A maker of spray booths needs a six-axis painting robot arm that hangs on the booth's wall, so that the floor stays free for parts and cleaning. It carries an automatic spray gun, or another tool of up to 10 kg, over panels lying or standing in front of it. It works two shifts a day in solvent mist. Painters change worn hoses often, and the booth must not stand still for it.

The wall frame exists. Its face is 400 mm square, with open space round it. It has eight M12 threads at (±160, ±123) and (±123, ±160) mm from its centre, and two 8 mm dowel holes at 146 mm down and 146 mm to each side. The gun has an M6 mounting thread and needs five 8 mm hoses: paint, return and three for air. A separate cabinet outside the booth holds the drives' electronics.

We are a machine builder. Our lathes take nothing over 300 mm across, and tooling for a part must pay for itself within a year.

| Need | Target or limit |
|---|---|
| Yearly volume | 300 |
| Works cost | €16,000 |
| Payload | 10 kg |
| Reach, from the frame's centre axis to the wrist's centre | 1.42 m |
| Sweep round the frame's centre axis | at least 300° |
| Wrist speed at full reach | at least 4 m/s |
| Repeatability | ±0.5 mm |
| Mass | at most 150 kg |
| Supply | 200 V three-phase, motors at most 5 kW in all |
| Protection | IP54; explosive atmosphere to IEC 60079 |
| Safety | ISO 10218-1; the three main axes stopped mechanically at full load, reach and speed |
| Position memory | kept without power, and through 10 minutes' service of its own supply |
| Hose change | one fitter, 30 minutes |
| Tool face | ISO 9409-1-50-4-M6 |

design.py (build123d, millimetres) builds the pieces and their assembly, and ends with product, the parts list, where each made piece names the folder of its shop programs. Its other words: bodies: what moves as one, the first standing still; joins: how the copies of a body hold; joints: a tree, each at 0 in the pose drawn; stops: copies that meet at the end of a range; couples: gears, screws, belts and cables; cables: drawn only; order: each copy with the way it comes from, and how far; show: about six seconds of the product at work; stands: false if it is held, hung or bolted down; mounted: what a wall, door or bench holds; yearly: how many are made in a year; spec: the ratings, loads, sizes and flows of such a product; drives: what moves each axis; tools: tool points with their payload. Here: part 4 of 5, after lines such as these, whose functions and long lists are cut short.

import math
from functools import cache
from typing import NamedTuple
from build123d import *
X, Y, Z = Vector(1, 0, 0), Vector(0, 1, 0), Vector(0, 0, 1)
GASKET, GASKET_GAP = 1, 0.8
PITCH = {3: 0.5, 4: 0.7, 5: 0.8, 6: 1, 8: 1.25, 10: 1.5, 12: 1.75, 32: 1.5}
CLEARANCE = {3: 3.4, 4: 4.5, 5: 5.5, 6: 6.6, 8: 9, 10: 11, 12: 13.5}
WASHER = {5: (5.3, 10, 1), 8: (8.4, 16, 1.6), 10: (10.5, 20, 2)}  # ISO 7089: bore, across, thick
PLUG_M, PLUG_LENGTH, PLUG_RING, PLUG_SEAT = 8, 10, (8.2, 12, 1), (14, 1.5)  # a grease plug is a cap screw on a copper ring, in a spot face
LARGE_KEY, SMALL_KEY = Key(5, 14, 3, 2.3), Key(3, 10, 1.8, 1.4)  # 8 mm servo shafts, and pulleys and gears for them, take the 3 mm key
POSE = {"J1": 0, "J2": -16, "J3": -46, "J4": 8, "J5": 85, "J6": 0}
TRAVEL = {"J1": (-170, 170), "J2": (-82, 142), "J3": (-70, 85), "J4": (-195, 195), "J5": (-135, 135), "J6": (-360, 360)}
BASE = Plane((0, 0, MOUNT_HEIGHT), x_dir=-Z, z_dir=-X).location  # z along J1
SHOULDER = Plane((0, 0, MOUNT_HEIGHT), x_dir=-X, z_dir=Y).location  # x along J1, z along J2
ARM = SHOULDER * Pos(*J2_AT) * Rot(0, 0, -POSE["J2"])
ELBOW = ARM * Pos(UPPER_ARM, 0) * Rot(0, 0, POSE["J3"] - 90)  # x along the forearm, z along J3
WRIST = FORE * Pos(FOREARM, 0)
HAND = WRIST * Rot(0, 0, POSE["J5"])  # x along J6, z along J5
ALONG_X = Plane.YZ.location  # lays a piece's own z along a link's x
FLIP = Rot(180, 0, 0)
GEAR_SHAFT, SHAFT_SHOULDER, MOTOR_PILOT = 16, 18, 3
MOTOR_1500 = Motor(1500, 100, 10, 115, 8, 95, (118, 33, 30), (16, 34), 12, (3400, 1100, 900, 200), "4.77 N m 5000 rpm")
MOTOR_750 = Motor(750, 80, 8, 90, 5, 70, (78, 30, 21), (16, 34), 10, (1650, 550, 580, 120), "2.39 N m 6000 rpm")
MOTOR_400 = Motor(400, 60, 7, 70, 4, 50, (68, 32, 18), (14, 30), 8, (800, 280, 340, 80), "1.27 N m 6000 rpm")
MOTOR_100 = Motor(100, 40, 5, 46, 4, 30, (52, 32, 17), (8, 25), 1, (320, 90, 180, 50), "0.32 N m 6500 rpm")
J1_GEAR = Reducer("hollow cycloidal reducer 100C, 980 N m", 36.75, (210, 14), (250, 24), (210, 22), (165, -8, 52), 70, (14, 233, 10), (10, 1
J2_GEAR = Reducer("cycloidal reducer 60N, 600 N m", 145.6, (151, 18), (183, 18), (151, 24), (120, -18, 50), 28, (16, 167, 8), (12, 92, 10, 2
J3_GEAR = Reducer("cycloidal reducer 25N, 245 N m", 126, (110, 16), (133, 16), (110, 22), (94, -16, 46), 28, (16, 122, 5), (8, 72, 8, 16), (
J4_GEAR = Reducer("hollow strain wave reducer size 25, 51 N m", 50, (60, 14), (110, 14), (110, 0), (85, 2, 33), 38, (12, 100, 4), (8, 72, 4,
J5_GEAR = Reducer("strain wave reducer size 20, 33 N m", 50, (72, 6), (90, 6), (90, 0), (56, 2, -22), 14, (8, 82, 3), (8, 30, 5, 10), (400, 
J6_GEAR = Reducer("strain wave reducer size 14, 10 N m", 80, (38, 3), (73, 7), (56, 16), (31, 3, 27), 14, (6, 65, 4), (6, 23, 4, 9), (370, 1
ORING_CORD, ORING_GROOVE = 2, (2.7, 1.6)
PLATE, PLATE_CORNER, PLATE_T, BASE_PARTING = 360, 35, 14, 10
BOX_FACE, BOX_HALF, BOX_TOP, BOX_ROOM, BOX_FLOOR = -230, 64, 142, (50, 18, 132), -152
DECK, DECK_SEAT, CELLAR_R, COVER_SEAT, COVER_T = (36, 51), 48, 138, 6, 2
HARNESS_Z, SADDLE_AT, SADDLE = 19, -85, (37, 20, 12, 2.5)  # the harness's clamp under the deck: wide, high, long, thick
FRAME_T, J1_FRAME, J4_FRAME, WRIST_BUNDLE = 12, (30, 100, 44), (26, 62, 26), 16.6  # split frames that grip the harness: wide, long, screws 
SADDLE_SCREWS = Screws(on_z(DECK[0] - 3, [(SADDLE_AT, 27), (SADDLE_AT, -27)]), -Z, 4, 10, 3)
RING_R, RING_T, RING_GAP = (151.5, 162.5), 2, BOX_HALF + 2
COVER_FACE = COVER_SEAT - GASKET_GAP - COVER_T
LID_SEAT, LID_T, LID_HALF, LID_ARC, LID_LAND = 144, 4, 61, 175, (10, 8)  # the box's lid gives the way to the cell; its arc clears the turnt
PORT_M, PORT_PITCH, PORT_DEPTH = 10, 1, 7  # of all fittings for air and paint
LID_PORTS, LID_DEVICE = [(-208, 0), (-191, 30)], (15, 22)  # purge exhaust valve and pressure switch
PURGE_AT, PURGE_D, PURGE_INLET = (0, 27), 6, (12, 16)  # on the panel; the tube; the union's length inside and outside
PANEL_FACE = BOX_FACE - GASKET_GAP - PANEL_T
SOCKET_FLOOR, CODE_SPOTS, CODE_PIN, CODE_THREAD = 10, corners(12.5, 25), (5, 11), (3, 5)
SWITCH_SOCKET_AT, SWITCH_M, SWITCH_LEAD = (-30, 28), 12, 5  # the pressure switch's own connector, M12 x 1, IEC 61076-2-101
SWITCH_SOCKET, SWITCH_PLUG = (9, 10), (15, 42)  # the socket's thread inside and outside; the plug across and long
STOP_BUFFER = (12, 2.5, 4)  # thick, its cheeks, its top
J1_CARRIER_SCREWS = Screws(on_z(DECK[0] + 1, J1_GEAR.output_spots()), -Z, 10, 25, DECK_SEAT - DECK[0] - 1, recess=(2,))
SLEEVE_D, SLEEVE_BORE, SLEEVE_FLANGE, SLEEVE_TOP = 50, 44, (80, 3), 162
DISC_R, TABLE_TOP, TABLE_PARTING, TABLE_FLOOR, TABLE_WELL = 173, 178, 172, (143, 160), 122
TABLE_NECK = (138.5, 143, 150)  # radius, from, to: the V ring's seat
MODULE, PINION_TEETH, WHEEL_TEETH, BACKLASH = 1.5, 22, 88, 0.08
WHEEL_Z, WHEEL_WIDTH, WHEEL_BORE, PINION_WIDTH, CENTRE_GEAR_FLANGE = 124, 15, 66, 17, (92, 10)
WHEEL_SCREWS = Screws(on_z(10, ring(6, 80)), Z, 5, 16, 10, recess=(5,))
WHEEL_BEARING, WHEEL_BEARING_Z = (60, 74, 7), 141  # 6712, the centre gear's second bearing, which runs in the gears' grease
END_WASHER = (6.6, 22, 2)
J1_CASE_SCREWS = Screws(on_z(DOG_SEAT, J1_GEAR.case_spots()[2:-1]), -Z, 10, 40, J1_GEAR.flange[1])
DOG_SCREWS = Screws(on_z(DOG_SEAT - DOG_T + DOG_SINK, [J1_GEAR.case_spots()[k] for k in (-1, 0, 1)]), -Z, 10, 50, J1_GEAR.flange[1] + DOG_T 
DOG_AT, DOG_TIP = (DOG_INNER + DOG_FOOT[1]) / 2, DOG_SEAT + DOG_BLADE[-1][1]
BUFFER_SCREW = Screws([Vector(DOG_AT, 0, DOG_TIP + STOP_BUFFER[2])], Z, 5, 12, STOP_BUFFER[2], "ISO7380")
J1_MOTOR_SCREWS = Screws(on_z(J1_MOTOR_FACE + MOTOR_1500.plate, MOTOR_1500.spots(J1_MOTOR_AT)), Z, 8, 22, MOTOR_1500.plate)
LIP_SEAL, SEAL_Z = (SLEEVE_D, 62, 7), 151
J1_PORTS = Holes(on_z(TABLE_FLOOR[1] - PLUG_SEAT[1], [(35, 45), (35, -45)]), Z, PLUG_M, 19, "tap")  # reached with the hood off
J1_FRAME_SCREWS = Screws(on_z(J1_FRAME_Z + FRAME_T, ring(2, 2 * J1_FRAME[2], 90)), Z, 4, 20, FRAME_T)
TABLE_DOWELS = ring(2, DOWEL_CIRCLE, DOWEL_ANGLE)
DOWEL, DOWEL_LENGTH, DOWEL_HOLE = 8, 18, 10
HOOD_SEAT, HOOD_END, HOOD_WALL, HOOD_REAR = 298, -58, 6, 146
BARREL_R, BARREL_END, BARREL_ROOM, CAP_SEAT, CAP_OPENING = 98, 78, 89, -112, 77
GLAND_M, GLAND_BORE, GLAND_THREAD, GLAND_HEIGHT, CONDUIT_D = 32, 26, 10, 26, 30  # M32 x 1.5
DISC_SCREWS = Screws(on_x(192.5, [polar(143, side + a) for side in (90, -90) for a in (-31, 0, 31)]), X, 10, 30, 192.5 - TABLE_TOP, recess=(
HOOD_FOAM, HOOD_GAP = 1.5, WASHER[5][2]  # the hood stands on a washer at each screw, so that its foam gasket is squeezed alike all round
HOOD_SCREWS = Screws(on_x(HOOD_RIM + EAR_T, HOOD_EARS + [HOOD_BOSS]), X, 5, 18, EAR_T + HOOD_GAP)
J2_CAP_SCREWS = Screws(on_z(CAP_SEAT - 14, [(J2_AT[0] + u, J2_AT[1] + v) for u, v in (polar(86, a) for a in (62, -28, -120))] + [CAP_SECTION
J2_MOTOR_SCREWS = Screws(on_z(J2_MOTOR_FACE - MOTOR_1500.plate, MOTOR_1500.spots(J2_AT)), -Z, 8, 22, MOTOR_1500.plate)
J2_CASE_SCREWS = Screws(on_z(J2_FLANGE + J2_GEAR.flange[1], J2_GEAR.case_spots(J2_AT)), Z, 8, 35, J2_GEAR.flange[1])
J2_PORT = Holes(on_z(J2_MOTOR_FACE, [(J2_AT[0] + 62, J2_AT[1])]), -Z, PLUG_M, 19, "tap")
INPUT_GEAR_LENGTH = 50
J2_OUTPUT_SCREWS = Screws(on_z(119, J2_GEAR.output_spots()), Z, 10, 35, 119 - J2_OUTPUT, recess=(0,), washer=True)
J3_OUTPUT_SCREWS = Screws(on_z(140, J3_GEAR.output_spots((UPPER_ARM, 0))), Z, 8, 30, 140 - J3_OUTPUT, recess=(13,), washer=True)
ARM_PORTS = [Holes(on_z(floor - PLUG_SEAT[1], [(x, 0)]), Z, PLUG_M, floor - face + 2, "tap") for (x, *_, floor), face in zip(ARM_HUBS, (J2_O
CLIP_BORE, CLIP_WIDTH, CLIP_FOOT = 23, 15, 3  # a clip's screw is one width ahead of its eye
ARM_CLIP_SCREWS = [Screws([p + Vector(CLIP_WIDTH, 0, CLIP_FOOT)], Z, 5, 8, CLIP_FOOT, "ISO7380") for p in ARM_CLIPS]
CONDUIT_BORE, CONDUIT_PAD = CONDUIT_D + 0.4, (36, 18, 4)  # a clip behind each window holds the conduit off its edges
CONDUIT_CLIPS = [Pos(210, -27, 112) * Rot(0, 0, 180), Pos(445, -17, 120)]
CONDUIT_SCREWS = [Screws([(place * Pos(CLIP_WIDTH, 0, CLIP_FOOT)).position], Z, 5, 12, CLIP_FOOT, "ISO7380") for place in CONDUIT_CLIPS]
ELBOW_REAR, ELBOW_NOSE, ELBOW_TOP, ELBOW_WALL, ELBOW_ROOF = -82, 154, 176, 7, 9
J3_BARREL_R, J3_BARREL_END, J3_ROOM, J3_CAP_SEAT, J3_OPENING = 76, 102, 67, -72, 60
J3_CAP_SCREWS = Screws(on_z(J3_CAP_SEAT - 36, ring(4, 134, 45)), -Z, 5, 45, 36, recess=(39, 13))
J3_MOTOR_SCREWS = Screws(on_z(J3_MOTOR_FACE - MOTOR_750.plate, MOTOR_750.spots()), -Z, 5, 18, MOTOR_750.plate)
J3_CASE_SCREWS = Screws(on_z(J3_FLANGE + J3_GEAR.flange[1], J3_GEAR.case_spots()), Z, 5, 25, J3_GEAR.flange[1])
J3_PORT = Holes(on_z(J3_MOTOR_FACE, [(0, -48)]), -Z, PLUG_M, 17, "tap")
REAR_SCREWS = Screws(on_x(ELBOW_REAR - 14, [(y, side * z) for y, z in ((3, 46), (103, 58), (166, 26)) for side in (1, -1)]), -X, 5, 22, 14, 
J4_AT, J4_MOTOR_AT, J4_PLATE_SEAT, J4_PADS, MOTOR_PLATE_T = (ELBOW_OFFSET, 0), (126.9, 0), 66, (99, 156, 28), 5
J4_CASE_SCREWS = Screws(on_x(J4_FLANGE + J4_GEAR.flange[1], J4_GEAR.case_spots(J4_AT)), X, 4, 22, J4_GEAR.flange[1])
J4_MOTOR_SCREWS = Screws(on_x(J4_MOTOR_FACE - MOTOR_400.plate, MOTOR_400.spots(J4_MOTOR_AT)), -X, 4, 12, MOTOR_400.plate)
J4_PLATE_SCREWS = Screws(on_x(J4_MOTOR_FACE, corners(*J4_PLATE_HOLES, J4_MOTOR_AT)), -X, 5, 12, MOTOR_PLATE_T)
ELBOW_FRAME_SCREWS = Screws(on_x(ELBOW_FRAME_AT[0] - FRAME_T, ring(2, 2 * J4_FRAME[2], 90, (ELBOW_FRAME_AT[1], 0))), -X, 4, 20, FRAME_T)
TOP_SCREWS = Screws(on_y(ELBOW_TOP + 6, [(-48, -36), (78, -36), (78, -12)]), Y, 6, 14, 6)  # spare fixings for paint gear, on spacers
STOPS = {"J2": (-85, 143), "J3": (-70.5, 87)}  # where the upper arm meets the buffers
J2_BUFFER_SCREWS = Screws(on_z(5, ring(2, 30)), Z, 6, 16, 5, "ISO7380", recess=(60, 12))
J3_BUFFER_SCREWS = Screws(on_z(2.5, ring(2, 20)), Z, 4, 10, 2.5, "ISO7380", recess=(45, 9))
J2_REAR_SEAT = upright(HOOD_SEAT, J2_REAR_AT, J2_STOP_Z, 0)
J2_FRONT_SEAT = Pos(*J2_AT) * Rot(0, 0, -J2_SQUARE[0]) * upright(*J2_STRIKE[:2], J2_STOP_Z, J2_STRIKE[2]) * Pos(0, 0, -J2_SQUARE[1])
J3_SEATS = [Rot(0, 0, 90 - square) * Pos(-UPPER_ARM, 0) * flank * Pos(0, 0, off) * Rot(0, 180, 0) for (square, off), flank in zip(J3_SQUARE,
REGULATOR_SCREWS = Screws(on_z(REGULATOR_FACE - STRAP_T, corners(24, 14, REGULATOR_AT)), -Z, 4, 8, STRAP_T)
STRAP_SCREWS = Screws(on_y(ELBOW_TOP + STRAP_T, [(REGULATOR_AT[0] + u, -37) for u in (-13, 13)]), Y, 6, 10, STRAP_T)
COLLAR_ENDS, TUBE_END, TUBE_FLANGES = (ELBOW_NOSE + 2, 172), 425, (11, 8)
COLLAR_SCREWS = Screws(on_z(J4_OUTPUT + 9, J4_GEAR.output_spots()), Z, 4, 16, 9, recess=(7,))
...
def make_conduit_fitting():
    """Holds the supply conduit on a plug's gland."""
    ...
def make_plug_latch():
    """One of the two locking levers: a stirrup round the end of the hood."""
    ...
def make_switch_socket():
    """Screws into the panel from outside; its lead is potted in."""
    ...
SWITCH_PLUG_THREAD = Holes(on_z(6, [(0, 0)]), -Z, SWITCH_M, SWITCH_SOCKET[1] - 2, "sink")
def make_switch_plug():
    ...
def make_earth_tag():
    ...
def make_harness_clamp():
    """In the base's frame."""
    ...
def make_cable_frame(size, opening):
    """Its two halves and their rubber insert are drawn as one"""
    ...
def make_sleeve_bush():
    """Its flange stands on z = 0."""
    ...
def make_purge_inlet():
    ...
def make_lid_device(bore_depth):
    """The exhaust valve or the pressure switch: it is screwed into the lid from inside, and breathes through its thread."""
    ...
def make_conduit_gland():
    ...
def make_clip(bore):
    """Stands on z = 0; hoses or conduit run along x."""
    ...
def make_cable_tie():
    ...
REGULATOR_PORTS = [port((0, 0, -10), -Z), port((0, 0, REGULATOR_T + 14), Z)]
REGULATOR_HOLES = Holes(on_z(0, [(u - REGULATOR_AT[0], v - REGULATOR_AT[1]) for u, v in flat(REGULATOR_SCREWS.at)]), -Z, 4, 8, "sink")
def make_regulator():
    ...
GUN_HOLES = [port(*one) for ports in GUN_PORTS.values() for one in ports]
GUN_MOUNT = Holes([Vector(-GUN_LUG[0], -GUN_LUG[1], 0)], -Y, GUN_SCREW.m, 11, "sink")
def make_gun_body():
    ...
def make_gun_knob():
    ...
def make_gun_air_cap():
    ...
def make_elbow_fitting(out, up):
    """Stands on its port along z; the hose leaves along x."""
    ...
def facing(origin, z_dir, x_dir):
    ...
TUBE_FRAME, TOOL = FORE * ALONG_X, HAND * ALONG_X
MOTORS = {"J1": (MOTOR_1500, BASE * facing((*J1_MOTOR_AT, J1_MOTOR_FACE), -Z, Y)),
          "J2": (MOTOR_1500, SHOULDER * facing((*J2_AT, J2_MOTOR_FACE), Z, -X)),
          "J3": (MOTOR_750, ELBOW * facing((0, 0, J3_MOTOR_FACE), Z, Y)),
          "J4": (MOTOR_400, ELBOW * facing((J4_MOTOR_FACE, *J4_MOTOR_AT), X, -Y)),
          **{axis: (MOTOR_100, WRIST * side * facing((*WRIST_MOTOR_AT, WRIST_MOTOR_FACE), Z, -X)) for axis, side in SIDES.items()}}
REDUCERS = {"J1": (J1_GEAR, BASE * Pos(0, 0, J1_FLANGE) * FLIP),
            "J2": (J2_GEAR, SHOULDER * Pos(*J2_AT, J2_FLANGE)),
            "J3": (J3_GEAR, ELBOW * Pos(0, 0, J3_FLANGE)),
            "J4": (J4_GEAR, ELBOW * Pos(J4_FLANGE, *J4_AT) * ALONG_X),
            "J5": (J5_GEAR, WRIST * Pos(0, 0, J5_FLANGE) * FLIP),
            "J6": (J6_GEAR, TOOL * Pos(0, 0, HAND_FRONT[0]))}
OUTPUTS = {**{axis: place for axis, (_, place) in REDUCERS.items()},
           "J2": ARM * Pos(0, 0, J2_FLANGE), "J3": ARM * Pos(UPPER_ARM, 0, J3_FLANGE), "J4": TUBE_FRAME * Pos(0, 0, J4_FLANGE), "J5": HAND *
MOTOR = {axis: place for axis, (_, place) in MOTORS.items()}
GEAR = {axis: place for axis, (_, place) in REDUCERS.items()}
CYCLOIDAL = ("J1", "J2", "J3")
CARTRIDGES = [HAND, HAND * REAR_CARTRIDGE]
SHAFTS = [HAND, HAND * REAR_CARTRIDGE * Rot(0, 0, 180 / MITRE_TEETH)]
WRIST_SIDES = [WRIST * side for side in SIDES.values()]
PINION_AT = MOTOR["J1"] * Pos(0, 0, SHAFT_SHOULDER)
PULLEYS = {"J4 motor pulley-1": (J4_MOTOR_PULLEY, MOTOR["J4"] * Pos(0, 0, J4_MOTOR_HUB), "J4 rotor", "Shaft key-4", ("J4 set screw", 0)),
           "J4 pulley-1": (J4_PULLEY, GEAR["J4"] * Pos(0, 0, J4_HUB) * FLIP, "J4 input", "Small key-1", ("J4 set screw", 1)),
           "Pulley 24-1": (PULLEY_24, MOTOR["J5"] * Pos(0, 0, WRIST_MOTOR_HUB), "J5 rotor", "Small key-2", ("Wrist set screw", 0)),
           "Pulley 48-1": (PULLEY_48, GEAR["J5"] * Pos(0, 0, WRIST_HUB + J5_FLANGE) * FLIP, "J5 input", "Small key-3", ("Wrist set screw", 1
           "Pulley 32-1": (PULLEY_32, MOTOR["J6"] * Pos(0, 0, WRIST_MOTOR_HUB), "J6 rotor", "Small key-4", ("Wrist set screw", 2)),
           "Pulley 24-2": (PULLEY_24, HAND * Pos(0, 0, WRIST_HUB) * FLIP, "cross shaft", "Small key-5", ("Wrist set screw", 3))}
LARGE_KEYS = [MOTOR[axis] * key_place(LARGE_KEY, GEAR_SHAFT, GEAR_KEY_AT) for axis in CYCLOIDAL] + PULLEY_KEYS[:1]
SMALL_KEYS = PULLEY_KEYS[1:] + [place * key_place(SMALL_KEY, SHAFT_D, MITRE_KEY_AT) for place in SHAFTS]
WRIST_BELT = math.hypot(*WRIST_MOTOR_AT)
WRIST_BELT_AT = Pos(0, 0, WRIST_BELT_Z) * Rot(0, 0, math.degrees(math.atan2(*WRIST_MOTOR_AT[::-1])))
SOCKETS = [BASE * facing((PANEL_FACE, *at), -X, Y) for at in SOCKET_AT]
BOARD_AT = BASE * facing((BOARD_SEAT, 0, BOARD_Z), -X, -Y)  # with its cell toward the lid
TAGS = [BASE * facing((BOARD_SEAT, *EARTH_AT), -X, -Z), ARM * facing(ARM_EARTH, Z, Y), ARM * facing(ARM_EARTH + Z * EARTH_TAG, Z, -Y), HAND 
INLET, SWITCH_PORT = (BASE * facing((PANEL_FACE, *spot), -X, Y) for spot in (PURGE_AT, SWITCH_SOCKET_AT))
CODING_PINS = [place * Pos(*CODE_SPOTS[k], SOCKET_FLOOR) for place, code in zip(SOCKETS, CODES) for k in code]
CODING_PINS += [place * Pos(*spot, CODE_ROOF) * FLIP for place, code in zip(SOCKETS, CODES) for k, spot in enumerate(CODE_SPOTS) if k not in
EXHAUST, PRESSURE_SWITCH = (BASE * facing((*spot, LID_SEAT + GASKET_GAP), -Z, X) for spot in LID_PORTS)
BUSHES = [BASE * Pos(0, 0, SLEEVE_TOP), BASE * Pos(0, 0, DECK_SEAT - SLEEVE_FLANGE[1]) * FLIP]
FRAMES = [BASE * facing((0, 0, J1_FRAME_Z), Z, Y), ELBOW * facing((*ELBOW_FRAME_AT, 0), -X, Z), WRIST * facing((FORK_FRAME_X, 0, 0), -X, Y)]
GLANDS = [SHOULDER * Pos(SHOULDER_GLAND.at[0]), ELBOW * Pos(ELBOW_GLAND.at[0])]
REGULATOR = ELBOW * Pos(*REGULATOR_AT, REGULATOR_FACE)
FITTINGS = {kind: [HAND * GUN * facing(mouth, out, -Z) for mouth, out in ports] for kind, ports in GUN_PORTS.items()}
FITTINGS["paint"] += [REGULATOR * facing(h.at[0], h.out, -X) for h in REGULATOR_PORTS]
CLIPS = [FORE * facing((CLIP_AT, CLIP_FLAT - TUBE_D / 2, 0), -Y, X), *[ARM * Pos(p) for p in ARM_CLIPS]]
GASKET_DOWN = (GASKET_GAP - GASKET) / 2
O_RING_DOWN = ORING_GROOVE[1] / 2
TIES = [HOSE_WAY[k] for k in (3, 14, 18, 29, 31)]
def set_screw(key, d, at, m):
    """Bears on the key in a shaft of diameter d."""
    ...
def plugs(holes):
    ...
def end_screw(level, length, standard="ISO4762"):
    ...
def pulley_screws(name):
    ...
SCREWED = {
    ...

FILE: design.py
    "Buffer screw": [(BUFFER_SCREW, BASE, "shoulder")],
    "Harness clamp screw": [(SADDLE_SCREWS, BASE, "base")],
    "J1 carrier screw": [(J1_CARRIER_SCREWS, BASE, "base")],
    "J1 case screw": [(J1_CASE_SCREWS, BASE, "shoulder")],
    "Dog screw": [(DOG_SCREWS, BASE, "shoulder")],
    "Cable frame screw": [(J1_FRAME_SCREWS, BASE, "shoulder"), (ELBOW_FRAME_SCREWS, ELBOW, "elbow"), (FORK_FRAME_SCREWS, WRIST, "forearm")],
    "Wheel screw": [(WHEEL_SCREWS, BASE * Pos(0, 0, WHEEL_Z), "J1 input")],
    "Pinion screw": [(end_screw(SHAFT_SHOULDER + PINION_WIDTH + END_WASHER[2], 12, "ISO7380"), MOTOR["J1"], "J1 rotor")],
    "Input gear screw": [(end_screw(SHAFT_SHOULDER + INPUT_GEAR_LENGTH, 45), MOTOR[axis], f"{axis} rotor") for axis in ("J2", "J3")],
    "Large motor screw": [(J1_MOTOR_SCREWS, BASE, "shoulder"), (J2_MOTOR_SCREWS, SHOULDER, "shoulder")],
    "Grease plug": [(plugs(J1_PORTS), BASE, "shoulder"), (plugs(J2_PORT), SHOULDER, "shoulder"), *[(plugs(p), ARM, "upper arm") for p in ARM_PORTS], (plugs(J3_PORT), ELBOW, "elbow"),
                    *[(plugs(p), HAND, "hand") for p in HAND_PORTS]],
    "Shoulder screw": [(DISC_SCREWS, SHOULDER, "shoulder")],
    "Hood screw": [(HOOD_SCREWS, SHOULDER, "shoulder")],
    "J2 cap screw": [(J2_CAP_SCREWS, SHOULDER, "shoulder")],
    "J2 case screw": [(J2_CASE_SCREWS, SHOULDER, "shoulder")],
    "J2 output screw": [(J2_OUTPUT_SCREWS, ARM, "upper arm")],
    "J3 output screw": [(J3_OUTPUT_SCREWS, ARM, "upper arm")],
    "J2 buffer screw": [(J2_BUFFER_SCREWS, SHOULDER * place, "shoulder") for place in (J2_REAR_SEAT, J2_FRONT_SEAT)],
    "J3 buffer screw": [(J3_BUFFER_SCREWS, ELBOW * place, "elbow") for place in J3_SEATS],
    "J3 case screw": [(J3_CASE_SCREWS, ELBOW, "elbow")],

    "J3 motor screw": [(J3_MOTOR_SCREWS, ELBOW, "elbow")],
    "J3 cap screw": [(J3_CAP_SCREWS, ELBOW, "elbow")],
    "Rear cover screw": [(REAR_SCREWS, ELBOW, "elbow")],
    "J4 case screw": [(J4_CASE_SCREWS, ELBOW, "elbow")],
    "J4 motor screw": [(J4_MOTOR_SCREWS, ELBOW, "elbow")],
    "J4 plate screw": [(J4_PLATE_SCREWS, ELBOW, "elbow")],
    "Spare screw": [(TOP_SCREWS, ELBOW, "elbow")],
    "Strap screw": [(STRAP_SCREWS, ELBOW, "elbow")],
    "Regulator screw": [(REGULATOR_SCREWS, ELBOW, "elbow")],
    "J4 set screw": pulley_screws("J4 set screw"),
    "Collar screw": [(COLLAR_SCREWS, TUBE_FRAME, "forearm")],
    "Tube rear screw": [(TUBE_REAR_SCREWS, TUBE_FRAME, "forearm")],
    "Tube front screw": [(TUBE_FRONT_SCREWS, TUBE_FRAME, "forearm")],
    "Clip screw": [(CLIP_SCREW, TUBE_FRAME, "forearm"), *[(screw, ARM, "upper arm") for screw in ARM_CLIP_SCREWS]],
    "Tube plug": [(SPARE_PLUG, TUBE_FRAME * Rot(0, 0, SPARE_ANGLE), "forearm")],
    "Conduit clip screw": [(screw, ARM, "upper arm") for screw in CONDUIT_SCREWS],
    "Wrist motor screw": [(WRIST_MOTOR_SCREWS, side, "forearm") for side in WRIST_SIDES],
    "Wrist plate screw": [(WRIST_PLATE_SCREWS, side, "forearm") for side in WRIST_SIDES],
    "Wrist cover screw": [(WRIST_COVER_SCREWS, side, "forearm") for side in WRIST_SIDES],
    "Oval screw": [(OVAL_SCREWS, side, "forearm") for side in WRIST_SIDES],
    "Wrist set screw": pulley_screws("Wrist set screw"),
    "J5 case screw": [(J5_CASE_SCREWS, WRIST, "forearm")],
    "Keeper screw": [(KEEPER_SCREWS, WRIST, "forearm")],
    "J5 output screw": [(J5_OUTPUT_SCREWS, HAND, "hand")],
    "Cartridge screw": [(CARTRIDGE_SCREWS, place, "hand") for place in CARTRIDGES],
    "Mitre set screw": [(set_screw(SMALL_KEY, SHAFT_D, MITRE_SCREW_AT, 3), place, body) for place, body in zip(SHAFTS, ("cross shaft", "J6 input"))],
    "Generator screw": [(GENERATOR_SCREW, SHAFTS[1], "J6 input")],
    "J6 cap screw": [(HAND_CAP_SCREWS, HAND * HAND_CAP_AT, "hand")],
    "J6 case screw": [(J6_CASE_SCREWS, HAND, "hand")],
    "Flange screw": [(FLANGE_SCREWS, TOOL, "tool")],
    "Bracket screw": [(BRACKET_SCREWS, TOOL, "tool")],
    "Gun screw": [(GUN_SCREW, HAND, "tool")],
}
# What lies under the heads of some of them, and its size.
UNDER_HEAD = {"Shoulder screw": ("Shoulder washer", WASHER[10]), "J2 output screw": ("J2 output washer", WASHER[10]), "J3 output screw": ("J3 output washer", WASHER[8]),
              "Grease plug": ("Grease plug ring", PLUG_RING)}


def screws(name):
    return [frame * Plane(p, z_dir=s.out).location * make_screw(s.standard, s.m, s.length) for s, frame, _ in SCREWED[name] for p in s.at]


def washers(name):
    return at([frame * Plane(p, z_dir=-s.out).location for s, frame, _ in SCREWED[name] for p in s.at], make_washer(*UNDER_HEAD[name][1]))


def motors(make, *axes):
    piece = make(MOTORS[axes[0]][0])
    return [MOTOR[axis] * piece for axis in axes]


def at(places, piece):
    return [place * piece for place in places]


def pilot_o_ring(axis):
    pilot, sunk = REDUCERS[axis][0].pilot
    return GEAR[axis] * Pos(0, 0, -sunk / 2) * make_o_ring(pilot - 2 * ORING_CORD)


def output_o_rings(*axes):
    gears = [REDUCERS[axis][0] for axis in axes]
    return at([GEAR[axis] * Pos(0, 0, gear.output[2] - math.copysign(O_RING_DOWN, gear.output[2])) for axis, gear in zip(axes, gears)], make_o_ring(output_o_ring(gears[0])))


def motor_o_ring(motor):
    return Pos(0, 0, MOTOR_PILOT + 0.5 - O_RING_DOWN) * make_o_ring(MOTOR_O_RINGS[motor.watts])


if __name__ == "__main__":
    small_bearings = [place * Pos(0, 0, z) for place in CARTRIDGES for z in (CARTRIDGE_ENDS[0], CARTRIDGE_ENDS[1] - SMALL_BEARING[2])]
    big_bearing = HAND * Pos(0, 0, BIG_BEARING_AT)
    assembly = Compound(children=[
        BASE * make_base(),  # Base-1
        *at([BASE * Pos(0, 0, PLATE_T), BASE * Pos(0, 0, PLATE_T + RING_T) * FLIP], make_base_ring()),  # Base ring
        BASE * Pos(0, 0, COVER_SEAT - GASKET_GAP + GASKET_DOWN) * make_base_gasket(),  # Base gasket-1
        BASE * Pos(0, 0, COVER_FACE) * make_base_cover(),  # Base cover-1
        BASE * ALONG_X * Pos(0, 0, BOX_FACE - GASKET_GAP + GASKET_DOWN) * make_panel_gasket(),  # Panel gasket-1
        BASE * ALONG_X * Pos(0, 0, PANEL_FACE) * make_connector_panel(),  # Connector panel-1
        BASE * Pos(0, 0, LID_SEAT + GASKET_DOWN) * make_lid_gasket(),  # Lid gasket-1
        BASE * Pos(0, 0, LID_SEAT + GASKET_GAP) * make_box_lid(),  # Box lid-1
        INLET * make_purge_inlet(),  # Purge inlet-1
        EXHAUST * make_lid_device(LID_T + LID_DEVICE[1]),  # Purge exhaust valve-1
        PRESSURE_SWITCH * make_lid_device(2 * LID_T),  # Purge pressure switch-1
        *at(SOCKETS, make_connector_socket()),  # Connector socket
        *at(SOCKETS, make_connector_plug()),  # Connector plug
        *at(CODING_PINS, make_coding_pin()),  # Coding pin
        *at(SOCKETS, make_plug_gland()),  # Plug gland
        *at(SOCKETS, make_conduit_fitting()),  # Conduit fitting
        *at([place * Rot(0, 0, a) for place in SOCKETS for a in (0, 180)], make_plug_latch()),  # Plug latch
        SWITCH_PORT * make_switch_socket(),  # Ex ia socket-1
        SWITCH_PORT * make_switch_plug(),  # Ex ia plug-1
        BOARD_AT * make_battery_board(),  # Battery board-1
        *at(TAGS, make_earth_tag()),  # Earth tag
        BASE * make_harness_clamp(),  # Harness clamp-1
        BASE * Pos(0, 0, DECK_SEAT - SLEEVE_FLANGE[1]) * make_cable_sleeve(),  # Cable sleeve-1
        *at(BUSHES, make_sleeve_bush()),  # Sleeve bush
        FRAMES[0] * make_cable_frame(J1_FRAME, rectangle(-SADDLE[0] / 2, SADDLE[0] / 2, -SADDLE[1] / 2, SADDLE[1] / 2, 4)),  # J1 cable frame-1
        *at(FRAMES[1:], make_cable_frame(J4_FRAME, disc(WRIST_BUNDLE / 2))),  # J4 cable frame
        BASE * Pos(DOG_AT - STOP_BUFFER[0] / 2, 0) * ALONG_X * make_stop_buffer(),  # Stop buffer-1
        BASE * make_stop_dog(),  # Stop dog-1
        GEAR["J1"] * make_reducer_case(J1_GEAR),  # J1 reducer case-1
        OUTPUTS["J1"] * make_reducer_output(J1_GEAR),  # J1 reducer output-1
        GEAR["J1"] * make_centre_gear(),  # J1 centre gear-1
        pilot_o_ring("J1"),  # J1 case O ring-1
        *output_o_rings("J1"),  # J1 carrier O ring
        BASE * Pos(0, 0, WHEEL_Z) * make_j1_wheel(),  # J1 wheel-1
        BASE * Pos(0, 0, WHEEL_BEARING_Z) * make_bearing_ring(WHEEL_BEARING, False),  # Wheel bearing outer ring-1
        BASE * Pos(0, 0, WHEEL_BEARING_Z) * make_bearing_ring(WHEEL_BEARING, True),  # Wheel bearing inner ring-1
        BASE * make_turntable(),  # Turntable-1
        BASE * Pos(0, 0, SEAL_Z) * make_lip_seal(*LIP_SEAL),  # J1 lip seal-1
        BASE * Pos(0, 0, TABLE_NECK[2]) * make_v_ring(),  # J1 V ring-1
        *at([BASE * Pos(*spot, TABLE_TOP - DOWEL_HOLE) for spot in TABLE_DOWELS], make_dowel(DOWEL, DOWEL_LENGTH)),  # Shoulder dowel
        *motors(make_motor_stator, "J1", "J2"),  # Motor 1500 stator
        *motors(make_motor_rotor, "J1", "J2"),  # Motor 1500 rotor
        *motors(make_motor_brake, "J1", "J2"),  # Motor 1500 brake
        *motors(make_motor_encoder, "J1", "J2"),  # Motor 1500 encoder
        *motors(motor_o_ring, "J1", "J2"),  # Large motor O ring
        *at(LARGE_KEYS, make_key(LARGE_KEY)),  # Shaft key
        *at(SMALL_KEYS, make_key(SMALL_KEY)),  # Small key
        PINION_AT * make_j1_pinion(),  # J1 pinion-1
        PINION_AT * Pos(0, 0, PINION_WIDTH) * make_washer(*END_WASHER),  # Pinion washer-1
        SHOULDER * make_shoulder(),  # Shoulder-1
        SHOULDER * J2_REAR_SEAT * make_j2_rear_buffer(),  # J2 rear buffer-1
        SHOULDER * J2_FRONT_SEAT * make_j2_front_buffer(),  # J2 front buffer-1
        SHOULDER * ALONG_X * Pos(0, 0, HOOD_SEAT + (HOOD_GAP - HOOD_FOAM) / 2) * make_hood_gasket(),  # Hood gasket-1
        *at([SHOULDER * ALONG_X * Pos(p.Y, p.Z, HOOD_SEAT) for p in HOOD_SCREWS.at], make_washer(*WASHER[5])),  # Hood stop washer
        SHOULDER * make_hood(),  # Hood-1
        SHOULDER * Pos(0, 0, CAP_SEAT - GASKET_GAP + GASKET_DOWN) * make_j2_cap_gasket(),  # J2 cap gasket-1
        SHOULDER * make_j2_cap(),  # J2 cap-1
        *at(GLANDS, make_conduit_gland()),  # Conduit gland
        GEAR["J2"] * make_reducer_case(J2_GEAR),  # J2 reducer case-1
        OUTPUTS["J2"] * make_reducer_output(J2_GEAR),  # J2 reducer output-1
        MOTOR["J2"] * make_input_gear(),  # J2 input gear-1
        pilot_o_ring("J2"),  # J2 case O ring-1
        *output_o_rings("J2", "J3", "J5"),  # Output O ring
        ARM * make_upper_arm(),  # Upper arm-1
        *at([ARM * place for place in CONDUIT_CLIPS], make_clip(CONDUIT_BORE)),  # Conduit clip
        ELBOW * make_elbow(),  # Elbow-1
        ELBOW * J3_SEATS[0] * make_j3_fold_buffer(),  # J3 fold buffer-1
        ELBOW * J3_SEATS[1] * make_j3_stretch_buffer(),  # J3 stretch buffer-1
        GEAR["J3"] * make_reducer_case(J3_GEAR),  # J3 reducer case-1
        OUTPUTS["J3"] * make_reducer_output(J3_GEAR),  # J3 reducer output-1
        MOTOR["J3"] * make_input_gear(),  # J3 input gear-1
        pilot_o_ring("J3"),  # J3 case O ring-1
        *motors(make_motor_stator, "J3"),  # Motor 750 stator
        *motors(make_motor_rotor, "J3"),  # Motor 750 rotor
        *motors(make_motor_brake, "J3"),  # Motor 750 brake
        *motors(make_motor_encoder, "J3"),  # Motor 750 encoder
        *motors(motor_o_ring, "J3"),  # J3 motor O ring
        ELBOW * Pos(0, 0, J3_CAP_SEAT - GASKET_GAP + GASKET_DOWN) * make_j3_cap_gasket(),  # J3 cap gasket-1
        ELBOW * make_j3_cap(),  # J3 cap-1
        ELBOW * ALONG_X * Pos(0, 0, ELBOW_REAR - GASKET_GAP + GASKET_DOWN) * make_rear_gasket(),  # Rear gasket-1
        ELBOW * make_rear_cover(),  # Rear cover-1
        *motors(make_motor_stator, "J4"),  # Motor 400 stator
        *motors(make_motor_rotor, "J4"),  # Motor 400 rotor
        *motors(make_motor_brake, "J4"),  # Motor 400 brake
        *motors(make_motor_encoder, "J4"),  # Motor 400 encoder
        MOTOR["J4"] * make_j4_motor_plate(),  # J4 motor plate-1
        PULLEYS["J4 motor pulley-1"][1] * make_pulley(J4_MOTOR_PULLEY),  # J4 motor pulley-1
        PULLEYS["J4 pulley-1"][1] * make_pulley(J4_PULLEY),  # J4 pulley-1
        ELBOW * Pos(J4_BELT_X, *J4_AT) * ALONG_X * make_belt(J4_PULLEY, J4_MOTOR_PULLEY, J4_MOTOR_AT[0] - J4_AT[0]),  # J4 belt-1
        GEAR["J4"] * make_reducer_case(J4_GEAR),  # J4 reducer case-1
        OUTPUTS["J4"] * make_reducer_output(J4_GEAR),  # J4 reducer output-1
        GEAR["J4"] * make_j4_wave_generator(),  # J4 wave generator-1
        *at([ELBOW * facing(p, -Y, X) for p in TOP_SCREWS.at], make_washer(CLEARANCE[6], 10, TOP_SCREWS.grip)),  # Spacer
        ELBOW * make_regulator_strap(),  # Regulator strap-1
        REGULATOR * make_regulator(),  # Paint regulator-1
        TUBE_FRAME * make_cable_guard(),  # Cable guard-1
        TUBE_FRAME * make_collar(),  # Collar-1
        TUBE_FRAME * make_forearm_tube(),  # Forearm tube-1
        *at([TUBE_FRAME * Pos(*TUBE_DOWEL_AT, z) for z in (COLLAR_ENDS[1] - TUBE_DOWEL_SUNK, TUBE_END + TUBE_DOWEL_SUNK - TUBE_DOWEL[1])], make_dowel(*TUBE_DOWEL)),  # Tube dowel
        *at(CLIPS, make_clip(CLIP_BORE)),  # Hose clip
        WRIST * make_wrist_fork(),  # Wrist fork-1
        *motors(make_motor_stator, "J5", "J6"),  # Motor 100 stator
        *motors(make_motor_rotor, "J5", "J6"),  # Motor 100 rotor
        *motors(make_motor_brake, "J5", "J6"),  # Motor 100 brake
        *motors(make_motor_encoder, "J5", "J6"),  # Motor 100 encoder
        *at([MOTOR["J5"], MOTOR["J6"]], make_wrist_motor_plate()),  # Wrist motor plate
        *at([PULLEYS["Pulley 24-1"][1], PULLEYS["Pulley 24-2"][1]], make_pulley(PULLEY_24)),  # Pulley 24
        PULLEYS["Pulley 32-1"][1] * make_pulley(PULLEY_32),  # Pulley 32-1
        PULLEYS["Pulley 48-1"][1] * make_pulley(PULLEY_48),  # Pulley 48-1
        WRIST_SIDES[0] * WRIST_BELT_AT * make_belt(PULLEY_48, PULLEY_24, WRIST_BELT),  # J5 belt-1
        WRIST_SIDES[1] * WRIST_BELT_AT * make_belt(PULLEY_24, PULLEY_32, WRIST_BELT),  # J6 belt-1
        *at([side * Pos(0, 0, FORK_SIDE + GASKET_DOWN) for side in WRIST_SIDES], make_wrist_gasket()),  # Wrist gasket
        *at(WRIST_SIDES, make_wrist_cover()),  # Wrist cover
        *at([side * Pos(0, 0, OVAL_SEAT + GASKET_DOWN) for side in WRIST_SIDES], make_oval_gasket()),  # Oval gasket
        *at([side * Pos(0, 0, OVAL_SEAT + GASKET_GAP) for side in WRIST_SIDES], make_oval_plate()),  # Oval plate
        GEAR["J5"] * make_reducer_case(J5_GEAR),  # J5 reducer case-1
        OUTPUTS["J5"] * make_reducer_output(J5_GEAR),  # J5 reducer output-1
        GEAR["J5"] * make_j5_wave_generator(),  # J5 wave generator-1
        big_bearing * make_bearing_ring(BIG_BEARING, False),  # J5 bearing outer ring-1
        big_bearing * make_bearing_ring(BIG_BEARING, True),  # J5 bearing inner ring-1
        *at([WRIST * Pos(p - Z * KEEPER[2]) for p in KEEPER_SCREWS.at], make_washer(*KEEPER)),  # Keeper washer
        HAND * make_j6_housing(),  # J6 housing-1
        *at(CARTRIDGES, make_bearing_cartridge()),  # Bearing cartridge
        *at([place * Pos(0, 0, CARTRIDGE_O_RING_AT) for place in CARTRIDGES], make_o_ring(CARTRIDGE_O_RING)),  # Cartridge O ring
        HAND * Pos(0, 0, SHAFT_SEAL_AT) * make_lip_seal(*SHAFT_SEAL),  # Cross shaft seal-1
        *at(small_bearings, make_bearing_ring(SMALL_BEARING, False)),  # Shaft bearing outer ring
        *at(small_bearings, make_bearing_ring(SMALL_BEARING, True)),  # Shaft bearing inner ring
        SHAFTS[0] * make_cross_shaft(),  # Cross shaft-1
        SHAFTS[1] * make_j6_input_shaft(),  # J6 input shaft-1
        *at([place * Pos(0, 0, z + (CLIP_GROOVE[1] - E_CLIP[1]) / 2) for place in SHAFTS for z in CLIP_GROOVES], make_e_clip()),  # E clip

        *at(SHAFTS, make_mitre_gear()),  # Mitre gear
        *at([place * Pos(0, 0, MITRE_BACK) for place in SHAFTS], make_washer(*MITRE_SHIM)),  # Mitre shim
        HAND * HAND_CAP_AT * Pos(0, 0, GASKET_DOWN - GASKET_GAP) * make_j6_cap_gasket(),  # J6 cap gasket-1
        HAND * HAND_CAP_AT * make_j6_cap(),  # J6 cap-1
        GEAR["J6"] * make_reducer_case(J6_GEAR),  # J6 reducer case-1
        GEAR["J6"] * Pos(0, 0, O_RING_DOWN) * make_o_ring(J6_O_RING),  # J6 case O ring-1
        OUTPUTS["J6"] * make_reducer_output(J6_GEAR),  # J6 reducer output-1
        SHAFTS[1] * make_j6_wave_generator(),  # J6 wave generator-1
        TOOL * make_tool_flange(),  # Tool flange-1
        TOOL * Pos(TOOL_DOWEL.at[0] - Z * 6) * make_dowel(TOOL_DOWEL.d, 10),  # Tool dowel-1
        HAND * make_gun_bracket(),  # Gun bracket-1
        HAND * GUN * make_gun_body(),  # Gun body-1
        HAND * GUN * make_gun_knob(),  # Gun needle knob-1
        HAND * GUN * make_gun_air_cap(),  # Gun air cap-1
        *at(FITTINGS["paint"], make_elbow_fitting(*ELBOW_FITTINGS["paint"])),  # Paint elbow
        *at(FITTINGS["air"], make_elbow_fitting(*ELBOW_FITTINGS["air"])),  # Air elbow
        *at([Plane(p, z_dir=t).location for _, p, t in TIES], make_cable_tie()),  # Cable tie
        *screws("Wall bolt"),  # Wall bolt
        *screws("Ring screw"),  # Ring screw
        *screws("Base cover screw"),  # Base cover screw
        *screws("Panel screw"),  # Panel screw
        *screws("Socket screw"),  # Socket screw
        *screws("Lid screw"),  # Lid screw
        *screws("Board screw"),  # Board screw
        *screws("Earth screw"),  # Earth screw
        *screws("Buffer screw"),  # Buffer screw
        *screws("Harness clamp screw"),  # Harness clamp screw
        *screws("J1 carrier screw"),  # J1 carrier screw
        *screws("J1 case screw"),  # J1 case screw
        *screws("Dog screw"),  # Dog screw
        *screws("Cable frame screw"),  # Cable frame screw
        *screws("Wheel screw"),  # Wheel screw
        *screws("Pinion screw"),  # Pinion screw
        *screws("Input gear screw"),  # Input gear screw
        *screws("Large motor screw"),  # Large motor screw
        *screws("Grease plug"),  # Grease plug
        *screws("Shoulder screw"),  # Shoulder screw
        *screws("Hood screw"),  # Hood screw
        *screws("J2 cap screw"),  # J2 cap screw
        *screws("J2 case screw"),  # J2 case screw
        *screws("J2 output screw"),  # J2 output screw
        *screws("J3 output screw"),  # J3 output screw
        *screws("J2 buffer screw"),  # J2 buffer screw
        *screws("J3 buffer screw"),  # J3 buffer screw
        *screws("J3 case screw"),  # J3 case screw
        *screws("J3 motor screw"),  # J3 motor screw
        *screws("J3 cap screw"),  # J3 cap screw
        *screws("Rear cover screw"),  # Rear cover screw
        *screws("J4 case screw"),  # J4 case screw
        *screws("J4 motor screw"),  # J4 motor screw
        *screws("J4 plate screw"),  # J4 plate screw
        *screws("Spare screw"),  # Spare screw
        *screws("Strap screw"),  # Strap screw
        *screws("Regulator screw"),  # Regulator screw
        *screws("J4 set screw"),  # J4 set screw
        *screws("Collar screw"),  # Collar screw
        *screws("Tube rear screw"),  # Tube rear screw
        *screws("Tube front screw"),  # Tube front screw
        *screws("Clip screw"),  # Clip screw
        *screws("Tube plug"),  # Tube plug
        *screws("Conduit clip screw"),  # Conduit clip screw
        *screws("Wrist motor screw"),  # Wrist motor screw
        *screws("Wrist plate screw"),  # Wrist plate screw
        *screws("Wrist cover screw"),  # Wrist cover screw
        *screws("Oval screw"),  # Oval screw
        *screws("Wrist set screw"),  # Wrist set screw
        *screws("J5 case screw"),  # J5 case screw
        *screws("Keeper screw"),  # Keeper screw
        *screws("J5 output screw"),  # J5 output screw
        *screws("Cartridge screw"),  # Cartridge screw
        *screws("Mitre set screw"),  # Mitre set screw
        *screws("Generator screw"),  # Generator screw
        *screws("J6 cap screw"),  # J6 cap screw
        *screws("J6 case screw"),  # J6 case screw
        *screws("Flange screw"),  # Flange screw
        *screws("Bracket screw"),  # Bracket screw
        *screws("Gun screw"),  # Gun screw
        *washers("Shoulder screw"),  # Shoulder washer
        *washers("J2 output screw"),  # J2 output washer
        *washers("J3 output screw"),  # J3 output washer
        *washers("Grease plug"),  # Grease plug ring
    ])


# ================================================================ The product
def point(frame, p=(0, 0, 0)):
    return [round(v, 3) for v in (frame * Pos(p)).position]


def way(frame, v):
    return [round(c, 6) for c in (frame * Pos(v)).position - frame.position]


def copies(name, *numbers):
    return [f"{name}-{k}" for k in numbers]


def ones(*names):
    return [name if name[-1].isdigit() and "-" in name else f"{name}-1" for name in names]


def screw_copies(name, group, called=None):
    before = sum(len(s.at) for s, *_ in SCREWED[name][:group])
    return copies(called or name, *range(before + 1, before + len(SCREWED[name][group][0].at) + 1))


def threads(*groups, pitch=None):
    return [{"male": False, "d": h.d, "pitch": pitch or PITCH[h.d], "from": list(p), "to": list(p - h.out * h.depth)} for h in groups for p in h.at]


def male(d, pitch, length):
    return [{"male": True, "d": d, "pitch": pitch, "from": [0, 0, 0], "to": [0, 0, -length]}]


def made(material, finish, *names):
    return {name: {"folder": name.lower().replace(" ", "_"), "material": material, "finish": finish} for name in names}


def bought(name, finish, material, grams, **more):
    return {"bought": name, "finish": finish, "material": material, "grams": grams, **more}


ORANGE = "#e2772b paint"
BLACK_SCREWS = ("Wall bolt", "Shoulder screw", "J1 carrier screw", "J1 case screw", "Dog screw", "J2 case screw", "J2 output screw", "J3 case screw", "J3 output screw", "Large motor screw",
                "Wrist cover screw", "J3 cap screw", "J6 cap screw")
PAINTED_SCREWS = ("Oval screw", "Lid screw")
PLUG_HOOD = "hood size 10B with 42-pole insert, earth contact, locking levers, gland and conduit fitting, 10 A 250 V, IP65"
MOTOR_COPIES = {axis: {part: f"Motor {motor.watts} {part}-{1 + (axis in ('J2', 'J6'))}" for part in ("stator", "rotor", "brake", "encoder")} for axis, (motor, _) in MOTORS.items()}
INPUTS = {"J1": "J1 centre gear", "J2": "J2 input gear", "J3": "J3 input gear", "J4": "J4 wave generator", "J5": "J5 wave generator", "J6": "J6 wave generator"}

pieces = {
    **made("ductile iron", ORANGE, "Base"),
    **made("aluminium A356", ORANGE, "Turntable", "Shoulder", "Hood", "J2 cap", "Upper arm", "Elbow", "J3 cap", "Rear cover", "Forearm tube", "Wrist fork", "Wrist cover", "J6 housing", "J6 cap"),
    **made("mild steel S235", ORANGE, "Base ring", "Base cover", "Connector panel", "Box lid"),
    **made("mild steel S235", "zinc steel", "J4 motor plate", "Wrist motor plate"),
    **made("aluminium 6061-T6", ORANGE, "Collar"),
    **made("aluminium 5052-H32", ORANGE, "Oval plate"),
    **made("structural steel S355", "zinc steel", "Gun bracket"),  # its cold-forming grade S355MC, which takes the tight bend
    **made("structural steel S355", "zinc steel", "Stop dog"),
    **made("case-hardening steel 16MnCr5", "steel", "J1 pinion", "J1 wheel"),
    **made("steel C45", "steel", "Cable sleeve", "Bearing cartridge"),
    **made("hardened shaft steel", "steel", "Cross shaft", "J6 input shaft"),
    **made("stainless steel 304", "stainless steel", "Tool flange", "Regulator strap"),
    **made("acetal (POM)", "white plastic", "Cable guard"),
    **made("rubber NBR", "black rubber", "Base gasket", "Panel gasket", "Lid gasket", "J2 cap gasket", "J3 cap gasket", "Rear gasket", "Wrist gasket", "Oval gasket", "J6 cap gasket", "Stop buffer"),
    **made("foam", "black rubber", "Hood gasket"),  # closed-cell NBR
    **made("FR4", "green plastic", "Battery board"),
    **made("rubber PU", "black rubber", "J2 rear buffer", "J2 front buffer", "J3 fold buffer", "J3 stretch buffer"),
    **{name: {"bought": f"{s.standard} M{s.m}x{s.length}", "finish": "blackened steel" if name in BLACK_SCREWS else ORANGE if name in PAINTED_SCREWS else "zinc steel"}
       for name, ((s, *_), *_) in SCREWED.items()},
    **{f"{axis} case O ring": {"bought": f"ORING {REDUCERS[axis][0].pilot[0] - 2 * ORING_CORD}x{ORING_CORD}"} for axis in CYCLOIDAL},
    **{name: {"bought": f"ORING {bore}x{ORING_CORD}"} for name, bore in (("J1 carrier O ring", output_o_ring(J1_GEAR)), ("Output O ring", output_o_ring(J2_GEAR)),
                                                                         ("Large motor O ring", MOTOR_O_RINGS[1500]), ("J3 motor O ring", MOTOR_O_RINGS[750]),
                                                                         ("Cartridge O ring", CARTRIDGE_O_RING), ("J6 case O ring", J6_O_RING))},
    "J1 lip seal": bought("radial shaft seal 50 x 62 x 7, FKM", "black rubber", "rubber FKM", 12),
    "Cross shaft seal": bought("radial shaft seal 8 x 16 x 7, FKM", "black rubber", "rubber FKM", 2),
    "J1 V ring": bought("V ring seal VL-275, NBR", "black rubber", "rubber NBR", 30),
    "Shoulder dowel": {"bought": f"ISO2338 {DOWEL}x{DOWEL_LENGTH}"},
    "Tool dowel": {"bought": "ISO2338 6x10"},
    "Tube dowel": {"bought": "ISO2338 {}x{}".format(*TUBE_DOWEL)},
    "Shoulder washer": {"bought": "ISO7089 M10", "finish": "blackened steel"},
    "J2 output washer": {"bought": "ISO7089 M10", "finish": "blackened steel"},
    "J3 output washer": {"bought": "ISO7089 M8", "finish": "blackened steel"},
    "Hood stop washer": {"bought": "ISO7089 M5"},
    "Grease plug ring": bought("sealing ring DIN 7603 A 8 x 12 x 1", "copper", "copper", 0.5),
    "Mitre shim": bought("shim ring DIN 988 8 x 14 x 0.5", "steel", "steel", 0.4),
    "Shaft key": bought("parallel key DIN 6885 A 5 x 5 x 14", "steel", "steel C45", 3),
    "Small key": bought("parallel key DIN 6885 A 3 x 3 x 10", "steel", "steel C45", 0.7),
    "Pinion washer": bought("washer ISO 7094 M6", "zinc steel", "steel", 5),
    "Keeper washer": bought("washer ISO 7093 M4", "zinc steel", "steel", 0.8),
    "Spacer": bought("spacer sleeve 6.6 x 10 x 6", "zinc steel", "steel", 2),
    "E clip": {"bought": "DIN6799 7"},
    "Shaft bearing outer ring": bought("sealed ball bearing 698-2RS, 8 x 19 x 6", "steel", "bearing steel 100Cr6", 5),
    "Shaft bearing inner ring": bought("sealed ball bearing 698-2RS, 8 x 19 x 6", "steel", "bearing steel 100Cr6", 2.3),
    "J5 bearing outer ring": bought("sealed ball bearing 6908-2RS, 40 x 62 x 12", "steel", "bearing steel 100Cr6", 75),
    "J5 bearing inner ring": bought("sealed ball bearing 6908-2RS, 40 x 62 x 12", "steel", "bearing steel 100Cr6", 40),
    "Wheel bearing outer ring": bought("open ball bearing 6712 C3, 60 x 74 x 7", "steel", "bearing steel 100Cr6", 35),
    "Wheel bearing inner ring": bought("open ball bearing 6712 C3, 60 x 74 x 7", "steel", "bearing steel 100Cr6", 22),
    "Mitre gear": bought("hardened and ground spiral mitre gear, module 1.25, 20 teeth, bore 8 with keyway", "blackened steel", "steel C45", 30, threads=threads(MITRE_HOLE)),
    "J4 belt": bought("toothed belt HTD 275-5M-9", "black rubber", "rubber CR", 10),
    "J5 belt": bought("toothed belt HTD 381-3M-9", "black rubber", "rubber CR", 9),
    "J6 belt": bought("toothed belt HTD 357-3M-9", "black rubber", "rubber CR", 8),
    **{name[:-2]: bought(f"timing pulley HTD {size.teeth}-{size.pitch}M-9, bore {size.bore} with keyway", "aluminium", "aluminium 6061-T6", size.grams, threads=threads(size.set_screw))
       for name, (size, *_) in PULLEYS.items()},
    "Connector socket": bought("bulkhead housing size 10B with 42-pole insert and earth contact, 10 A 250 V, IP65", "#6f747a paint", "aluminium A380", 190, threads=threads(SOCKET_CODE_HOLES)),
    "Connector plug": bought(PLUG_HOOD, "#6f747a paint", "aluminium A380", 230, threads=threads(PLUG_CODE_HOLES)),
    "Coding pin": bought("coding pin M3 for size 10B inserts", "zinc steel", "steel", 2, threads=male(CODE_THREAD[0], PITCH[CODE_THREAD[0]], CODE_THREAD[1])),
    "Conduit fitting": bought(PLUG_HOOD, "black plastic", "PA6", 14),
    "Plug gland": bought(PLUG_HOOD, "chrome", "brass C360", 50),
    "Plug latch": bought(PLUG_HOOD, "zinc steel", "steel", 20),
    "Ex ia socket": bought("M12 panel connector, 4 poles, A-coded, with potted blue lead, for Ex ia circuits, IP67", "chrome", "brass C360", 18,
                           threads=[{"male": True, "d": SWITCH_M, "pitch": PORT_PITCH, "from": [0, 0, z0], "to": [0, 0, z1]} for z0, z1 in ((0, -SWITCH_SOCKET[0]), (4, 4 + SWITCH_SOCKET[1]))]),
    "Ex ia plug": bought("M12 cable connector, 4 poles, A-coded, blue, for Ex ia circuits, IP67", "#3c62d4 plastic", "TPU", 14, threads=threads(SWITCH_PLUG_THREAD, pitch=PORT_PITCH)),
    "Earth tag": bought("crimp ring terminal M5, 2.5 mm2", "brass", "brass C260", 1),
    "Conduit gland": bought("corrugated conduit gland M32 x 1.5", "black plastic", "PA6", 25, threads=male(GLAND_M, PITCH[GLAND_M], GLAND_THREAD)),
    "Harness clamp": bought("cable clamp for a 37 x 20 bundle", "black plastic", "PA6", 8),
    "J1 cable frame": bought("split strain relief frame for a 37 x 20 bundle", "black plastic", "PA6", 26),
    "J4 cable frame": bought("split strain relief frame for a 16 mm bundle", "black plastic", "PA6", 18),
    "Sleeve bush": bought("flanged plain bush 40 x 44 x 40", "white plastic", "acetal (POM)", 16),
    "Conduit clip": bought("corrugated conduit clip 30 mm", "black plastic", "PA6", 7),
    "Purge inlet": bought("push-in bulkhead union M10 x 1 for 6 mm tube", "chrome", "brass C360", 16, threads=male(PORT_M, PORT_PITCH, PURGE_INLET[0])),
    "Purge exhaust valve": bought("relief valve M10 x 1 with spark arrester, opens at 10 mbar", "blackened steel", "stainless steel 304", 24, threads=male(PORT_M, PORT_PITCH, LID_T)),
    "Purge pressure switch": bought("intrinsically safe differential pressure switch M10 x 1, 1 and 20 mbar, Ex ia", "blackened steel", "stainless steel 304", 30, threads=male(PORT_M, PORT_PITCH, LID_T)),
    "Hose clip": bought("hose bundle clip 23 mm", "black plastic", "PA6", 5),
    "Cable tie": bought("cable tie 3.5 mm", "white plastic", "PA6", 0.4),
    "Paint regulator": bought("diaphragm paint regulator, 0 to 6 bar", "#8b8f94 paint", "stainless steel 304", 520, threads=threads(REGULATOR_HOLES) + threads(*REGULATOR_PORTS, pitch=PORT_PITCH)),
    "Gun body": bought("automatic air spray gun, 1.2 mm nozzle", "brass", "brass C360", 380, threads=threads(GUN_MOUNT) + threads(*GUN_HOLES, pitch=PORT_PITCH)),
    "Gun needle knob": bought("automatic air spray gun, 1.2 mm nozzle", "stainless steel", "stainless steel 304", 70),
    "Gun air cap": bought("automatic air spray gun, 1.2 mm nozzle", "stainless steel", "stainless steel 304", 60),
    "Paint elbow": bought("swivel elbow M10 x 1 for 8 mm hose", "brass", "brass C360", 28, threads=male(PORT_M, PORT_PITCH, PORT_DEPTH - 1)),
    "Air elbow": bought("push-in elbow M10 x 1 for 8 mm hose", "black plastic", "PBT-GF30", 12, threads=male(PORT_M, PORT_PITCH, PORT_DEPTH - 1)),
}
pieces["Forearm tube"]["threads"] = threads(CLIP_SCREW.thread(7), SPARE_THREAD)
for motor in (MOTOR_1500, MOTOR_750, MOTOR_400, MOTOR_100):
    name = f"AC servo motor {motor.watts} W 200 V {motor.rating}, 24 V brake, thermal protector, 23-bit absolute encoder"
    for part, finish, grams in zip(("stator", "rotor", "brake", "encoder"), ("#2b2d30 paint", "steel", "#55585c paint", "#a82020 plastic"), motor.grams):
        pieces[f"Motor {motor.watts} {part}"] = bought(name, finish, "PBT-GF30" if part == "encoder" else "steel", grams, **({"threads": threads(shaft_end(motor))} if part == "rotor" and motor.in_grease else {}))
for axis, (gear, _) in REDUCERS.items():
    name = f"{gear.name}, ratio {gear.ratio}"
    pieces[f"{axis} reducer case"] = bought(name, "steel", "alloy steel 42CrMo4", gear.grams[0])
    pieces[f"{axis} reducer output"] = bought(name, "steel", "alloy steel 42CrMo4", gear.grams[1], threads=threads(output_holes(gear)))
    pieces[INPUTS[axis]] = bought(name, "blackened steel", "alloy steel 42CrMo4", gear.grams[2], **({"threads": threads(CENTRE_GEAR_HOLES)} if axis == "J1" else {}))


def motor_case(*axes):
    return [MOTOR_COPIES[axis][part] for axis in axes for part in ("stator", "brake", "encoder")]


def rotor(axis):
    return MOTOR_COPIES[axis]["rotor"]


bodies = {
    "base": ones("Base"),
    "shoulder": ones("Turntable", "J1 reducer case", "J1 case O ring", "J1 lip seal", "J1 V ring", "Shoulder", "Hood", "Hood gasket", "J2 cap", "J2 cap gasket", "J2 reducer case", "J2 case O ring", "Conduit gland")
    + ones("Wheel bearing outer ring", "Stop dog", "Stop buffer", "J2 rear buffer", "J2 front buffer", "J1 cable frame") + copies("Hood stop washer", 1, 2, 3, 4) + copies("Shoulder dowel", 1, 2) + copies("Large motor O ring", 1, 2) + motor_case("J1", "J2"),
    "J1 input": ones("J1 centre gear", "J1 wheel", "Wheel bearing inner ring"),
    "J1 rotor": ones(rotor("J1"), "Shaft key", "J1 pinion", "Pinion washer"),
    "J2 rotor": ones(rotor("J2"), "Shaft key-2", "J2 input gear"),
    "upper arm": ones("Upper arm", "J2 reducer output", "J3 reducer output") + copies("Output O ring", 1, 2) + copies("Hose clip", 2, 3) + copies("Conduit clip", 1, 2) + copies("Earth tag", 2, 3),
    "elbow": ones("Elbow", "J3 reducer case", "J3 case O ring", "J3 motor O ring", "J3 cap", "J3 cap gasket", "Rear cover", "Rear gasket", "J4 motor plate", "J4 belt", "J4 reducer case",
                  "Conduit gland-2", "J4 cable frame", "Regulator strap", "Paint regulator", "J3 fold buffer", "J3 stretch buffer") + copies("Paint elbow", 3, 4) + copies("Spacer", 1, 2, 3) + motor_case("J3", "J4"),
    "J3 rotor": ones(rotor("J3"), "Shaft key-3", "J3 input gear"),
    "J4 rotor": ones(rotor("J4")),
    "J4 input": ones("J4 wave generator"),
    "forearm": ones("Forearm tube", "J4 reducer output", "Cable guard", "Collar", "Hose clip", "Wrist fork", "J5 belt", "J6 belt", "J5 reducer case", "J5 bearing outer ring", "J4 cable frame-2")
    + [c for name in ("Wrist motor plate", "Wrist gasket", "Wrist cover", "Oval gasket", "Oval plate") for c in copies(name, 1, 2)] + copies("Keeper washer", 1, 2, 3) + copies("Tube dowel", 1, 2) + motor_case("J5", "J6"),
    "J5 rotor": ones(rotor("J5")),
    "J5 input": ones("J5 wave generator"),
    "J6 rotor": ones(rotor("J6")),
    "hand": ones("J6 housing", "J5 reducer output", "J5 bearing inner ring", "J6 cap gasket", "J6 cap", "J6 reducer case", "J6 case O ring", "Output O ring-3", "Cross shaft seal")
    + copies("Bearing cartridge", 1, 2) + copies("Cartridge O ring", 1, 2) + copies("Shaft bearing outer ring", 1, 2, 3, 4),
    "cross shaft": ones("Cross shaft", "Mitre gear", "Mitre shim", "Small key-6") + copies("Shaft bearing inner ring", 1, 2) + copies("E clip", 1, 2),
    "J6 input": ones("J6 input shaft", "Mitre gear-2", "Mitre shim-2", "Small key-7", "J6 wave generator") + copies("Shaft bearing inner ring", 3, 4) + copies("E clip", 3, 4),
    "tool": ones("Tool flange", "J6 reducer output", "Tool dowel", "Gun bracket", "Earth tag-4", "Gun body", "Gun needle knob", "Gun air cap") + copies("Paint elbow", 1, 2) + copies("Air elbow", 1, 2, 3),
}
for k, (body, *_) in enumerate(TIES):  # the ties ride on the hoses, and are listed with the nearest link
    bodies[body].append(f"Cable tie-{k + 1}")
for name, (_, _, body, key, _) in PULLEYS.items():
    bodies[body] += [name, key]
for name, groups in SCREWED.items():
    for k, (*_, body) in enumerate(groups):
        bodies[body] += screw_copies(name, k) + (screw_copies(name, k, UNDER_HEAD[name][0]) if name in UNDER_HEAD else [])


def hinge(name, on, moves, frame, axis=Z):
    joint = {"name": name, "type": "hinge", "on": on, "moves": moves, "at": point(frame), "axis": way(frame, axis)}
    return joint | ({"range": [end - POSE[name] for end in TRAVEL[name]]} if name in TRAVEL else {})


joints = [
    hinge("J1", "base", "shoulder", GEAR["J1"], -Z),
    hinge("J2", "shoulder", "upper arm", GEAR["J2"], -Z),
    hinge("J3", "upper arm", "elbow", GEAR["J3"]),
    hinge("J4", "elbow", "forearm", GEAR["J4"]),
    hinge("J5", "forearm", "hand", GEAR["J5"], -Z),
    hinge("J6", "hand", "tool", GEAR["J6"]),
    hinge("J1 input", "shoulder", "J1 input", GEAR["J1"]),
    hinge("J4 input", "elbow", "J4 input", GEAR["J4"]),
    hinge("J5 input", "forearm", "J5 input", GEAR["J5"]),
    hinge("J6 input", "hand", "J6 input", GEAR["J6"]),
    hinge("cross shaft", "hand", "cross shaft", HAND * Pos(0, 0, CARTRIDGE_FLANGE[2])),
    *[hinge(f"{axis} motor", on, f"{axis} rotor", MOTOR[axis]) for axis, on in zip(MOTORS, ("shoulder", "shoulder", "elbow", "elbow", "forearm", "forearm"))],
]
stops = [{"joint": axis, "at": angle - POSE[axis], "between": ones("Upper arm", f"{axis} {end} buffer")}
         for axis, ends in (("J2", ("rear", "front")), ("J3", ("fold", "stretch"))) for angle, end in zip(STOPS[axis], ends)]
SENSE = {"J1": 1, "J2": -1, "J3": -1, "J4": -1, "J5": 1, "J6": -1}  # a cycloidal carrier turns with its input, a flexspline against it
couples = [
    *[{"follows": f"{axis} {'motor' if axis in ('J2', 'J3') else 'input'}", "drive": axis, "ratio": SENSE[axis] * gear.ratio, "between": ones(INPUTS[axis], f"{axis} reducer output"), "unit": True}
      for axis, (gear, _) in REDUCERS.items()],
    {"follows": "J1 motor", "drive": "J1 input", "ratio": -WHEEL_TEETH / PINION_TEETH, "between": ones("J1 pinion", "J1 wheel")},
    {"follows": "J4 motor", "drive": "J4 input", "between": ones("J4 motor pulley", "J4 pulley"), "belt": "J4 belt-1"},
    {"follows": "J5 motor", "drive": "J5 input", "between": ["Pulley 24-1", "Pulley 48-1"], "belt": "J5 belt-1"},
    {"follows": "cross shaft", "drive": "J6 input", "ratio": 1, "between": copies("Mitre gear", 1, 2)},
    # The belt crosses J5, so the controller also turns J6's motor by 24/32 of J5's angle; a couple has only one drive
    {"follows": "J6 motor", "drive": "cross shaft", "between": ["Pulley 32-1", "Pulley 24-2"], "belt": "J6 belt-1"},
]
# Rated and peak N m at the joint (motor x ratio x efficiency, or the reducer's limit if lower), and degrees a second.
RATINGS = {"J1": (560, 1680, 200), "J2": (555, 1500, 200), "J3": (240, 610, 200), "J4": (51, 127, 370), "J5": (22, 67, 370), "J6": (10, 30, 600)}
drives = [{"joint": axis, "by": [MOTOR_COPIES[axis]["stator"], rotor(axis)], "rated": rated, "peak": peak, "speed": speed, "brake": True, **({"with": "J5"} if axis == "J6" else {})}
          for axis, (rated, peak, speed) in RATINGS.items()]

joins = [[*ones(a, b), "press"] for a, b in (
    ("J1 lip seal", "Turntable"), ("Cross shaft seal", "Bearing cartridge-1"), ("Sleeve bush-1", "Cable sleeve"), ("Sleeve bush-2", "Cable sleeve"),
    ("Wheel bearing inner ring", "J1 centre gear"), ("Wheel bearing outer ring", "Turntable"),
    ("J5 bearing inner ring", "Bearing cartridge-1"), ("J5 bearing outer ring", "Wrist fork"),
    *[(f"Shaft bearing outer ring-{k}", f"Bearing cartridge-{(k + 1) // 2}") for k in (1, 2, 3, 4)],
    # A push fit, m6 in H7 or on h6 bar, that is set with retaining compound
    ("Shoulder dowel-1", "Turntable"), ("Shoulder dowel-2", "Turntable"), ("Tool dowel", "Tool flange"), ("Tube dowel-1", "Collar"), ("Tube dowel-2", "Wrist fork"),
    *[(f"Shaft bearing inner ring-{k}", "Cross shaft" if k < 3 else "J6 input shaft") for k in (1, 2, 3, 4)],
    # It grips by its own stretch
    ("J1 V ring", "Turntable"),
    # Only the contacts are a push fit; two locking levers hold each plug, on pins of which only the heads are drawn
    *[(f"Connector plug-{k}", f"Connector socket-{k}") for k in (1, 2)])]


def put(frame, direction, travel, *names):
    return {"put": [name if name[0] == "@" else ones(name)[0] for name in names], "from": way(frame, direction), "travel": travel}
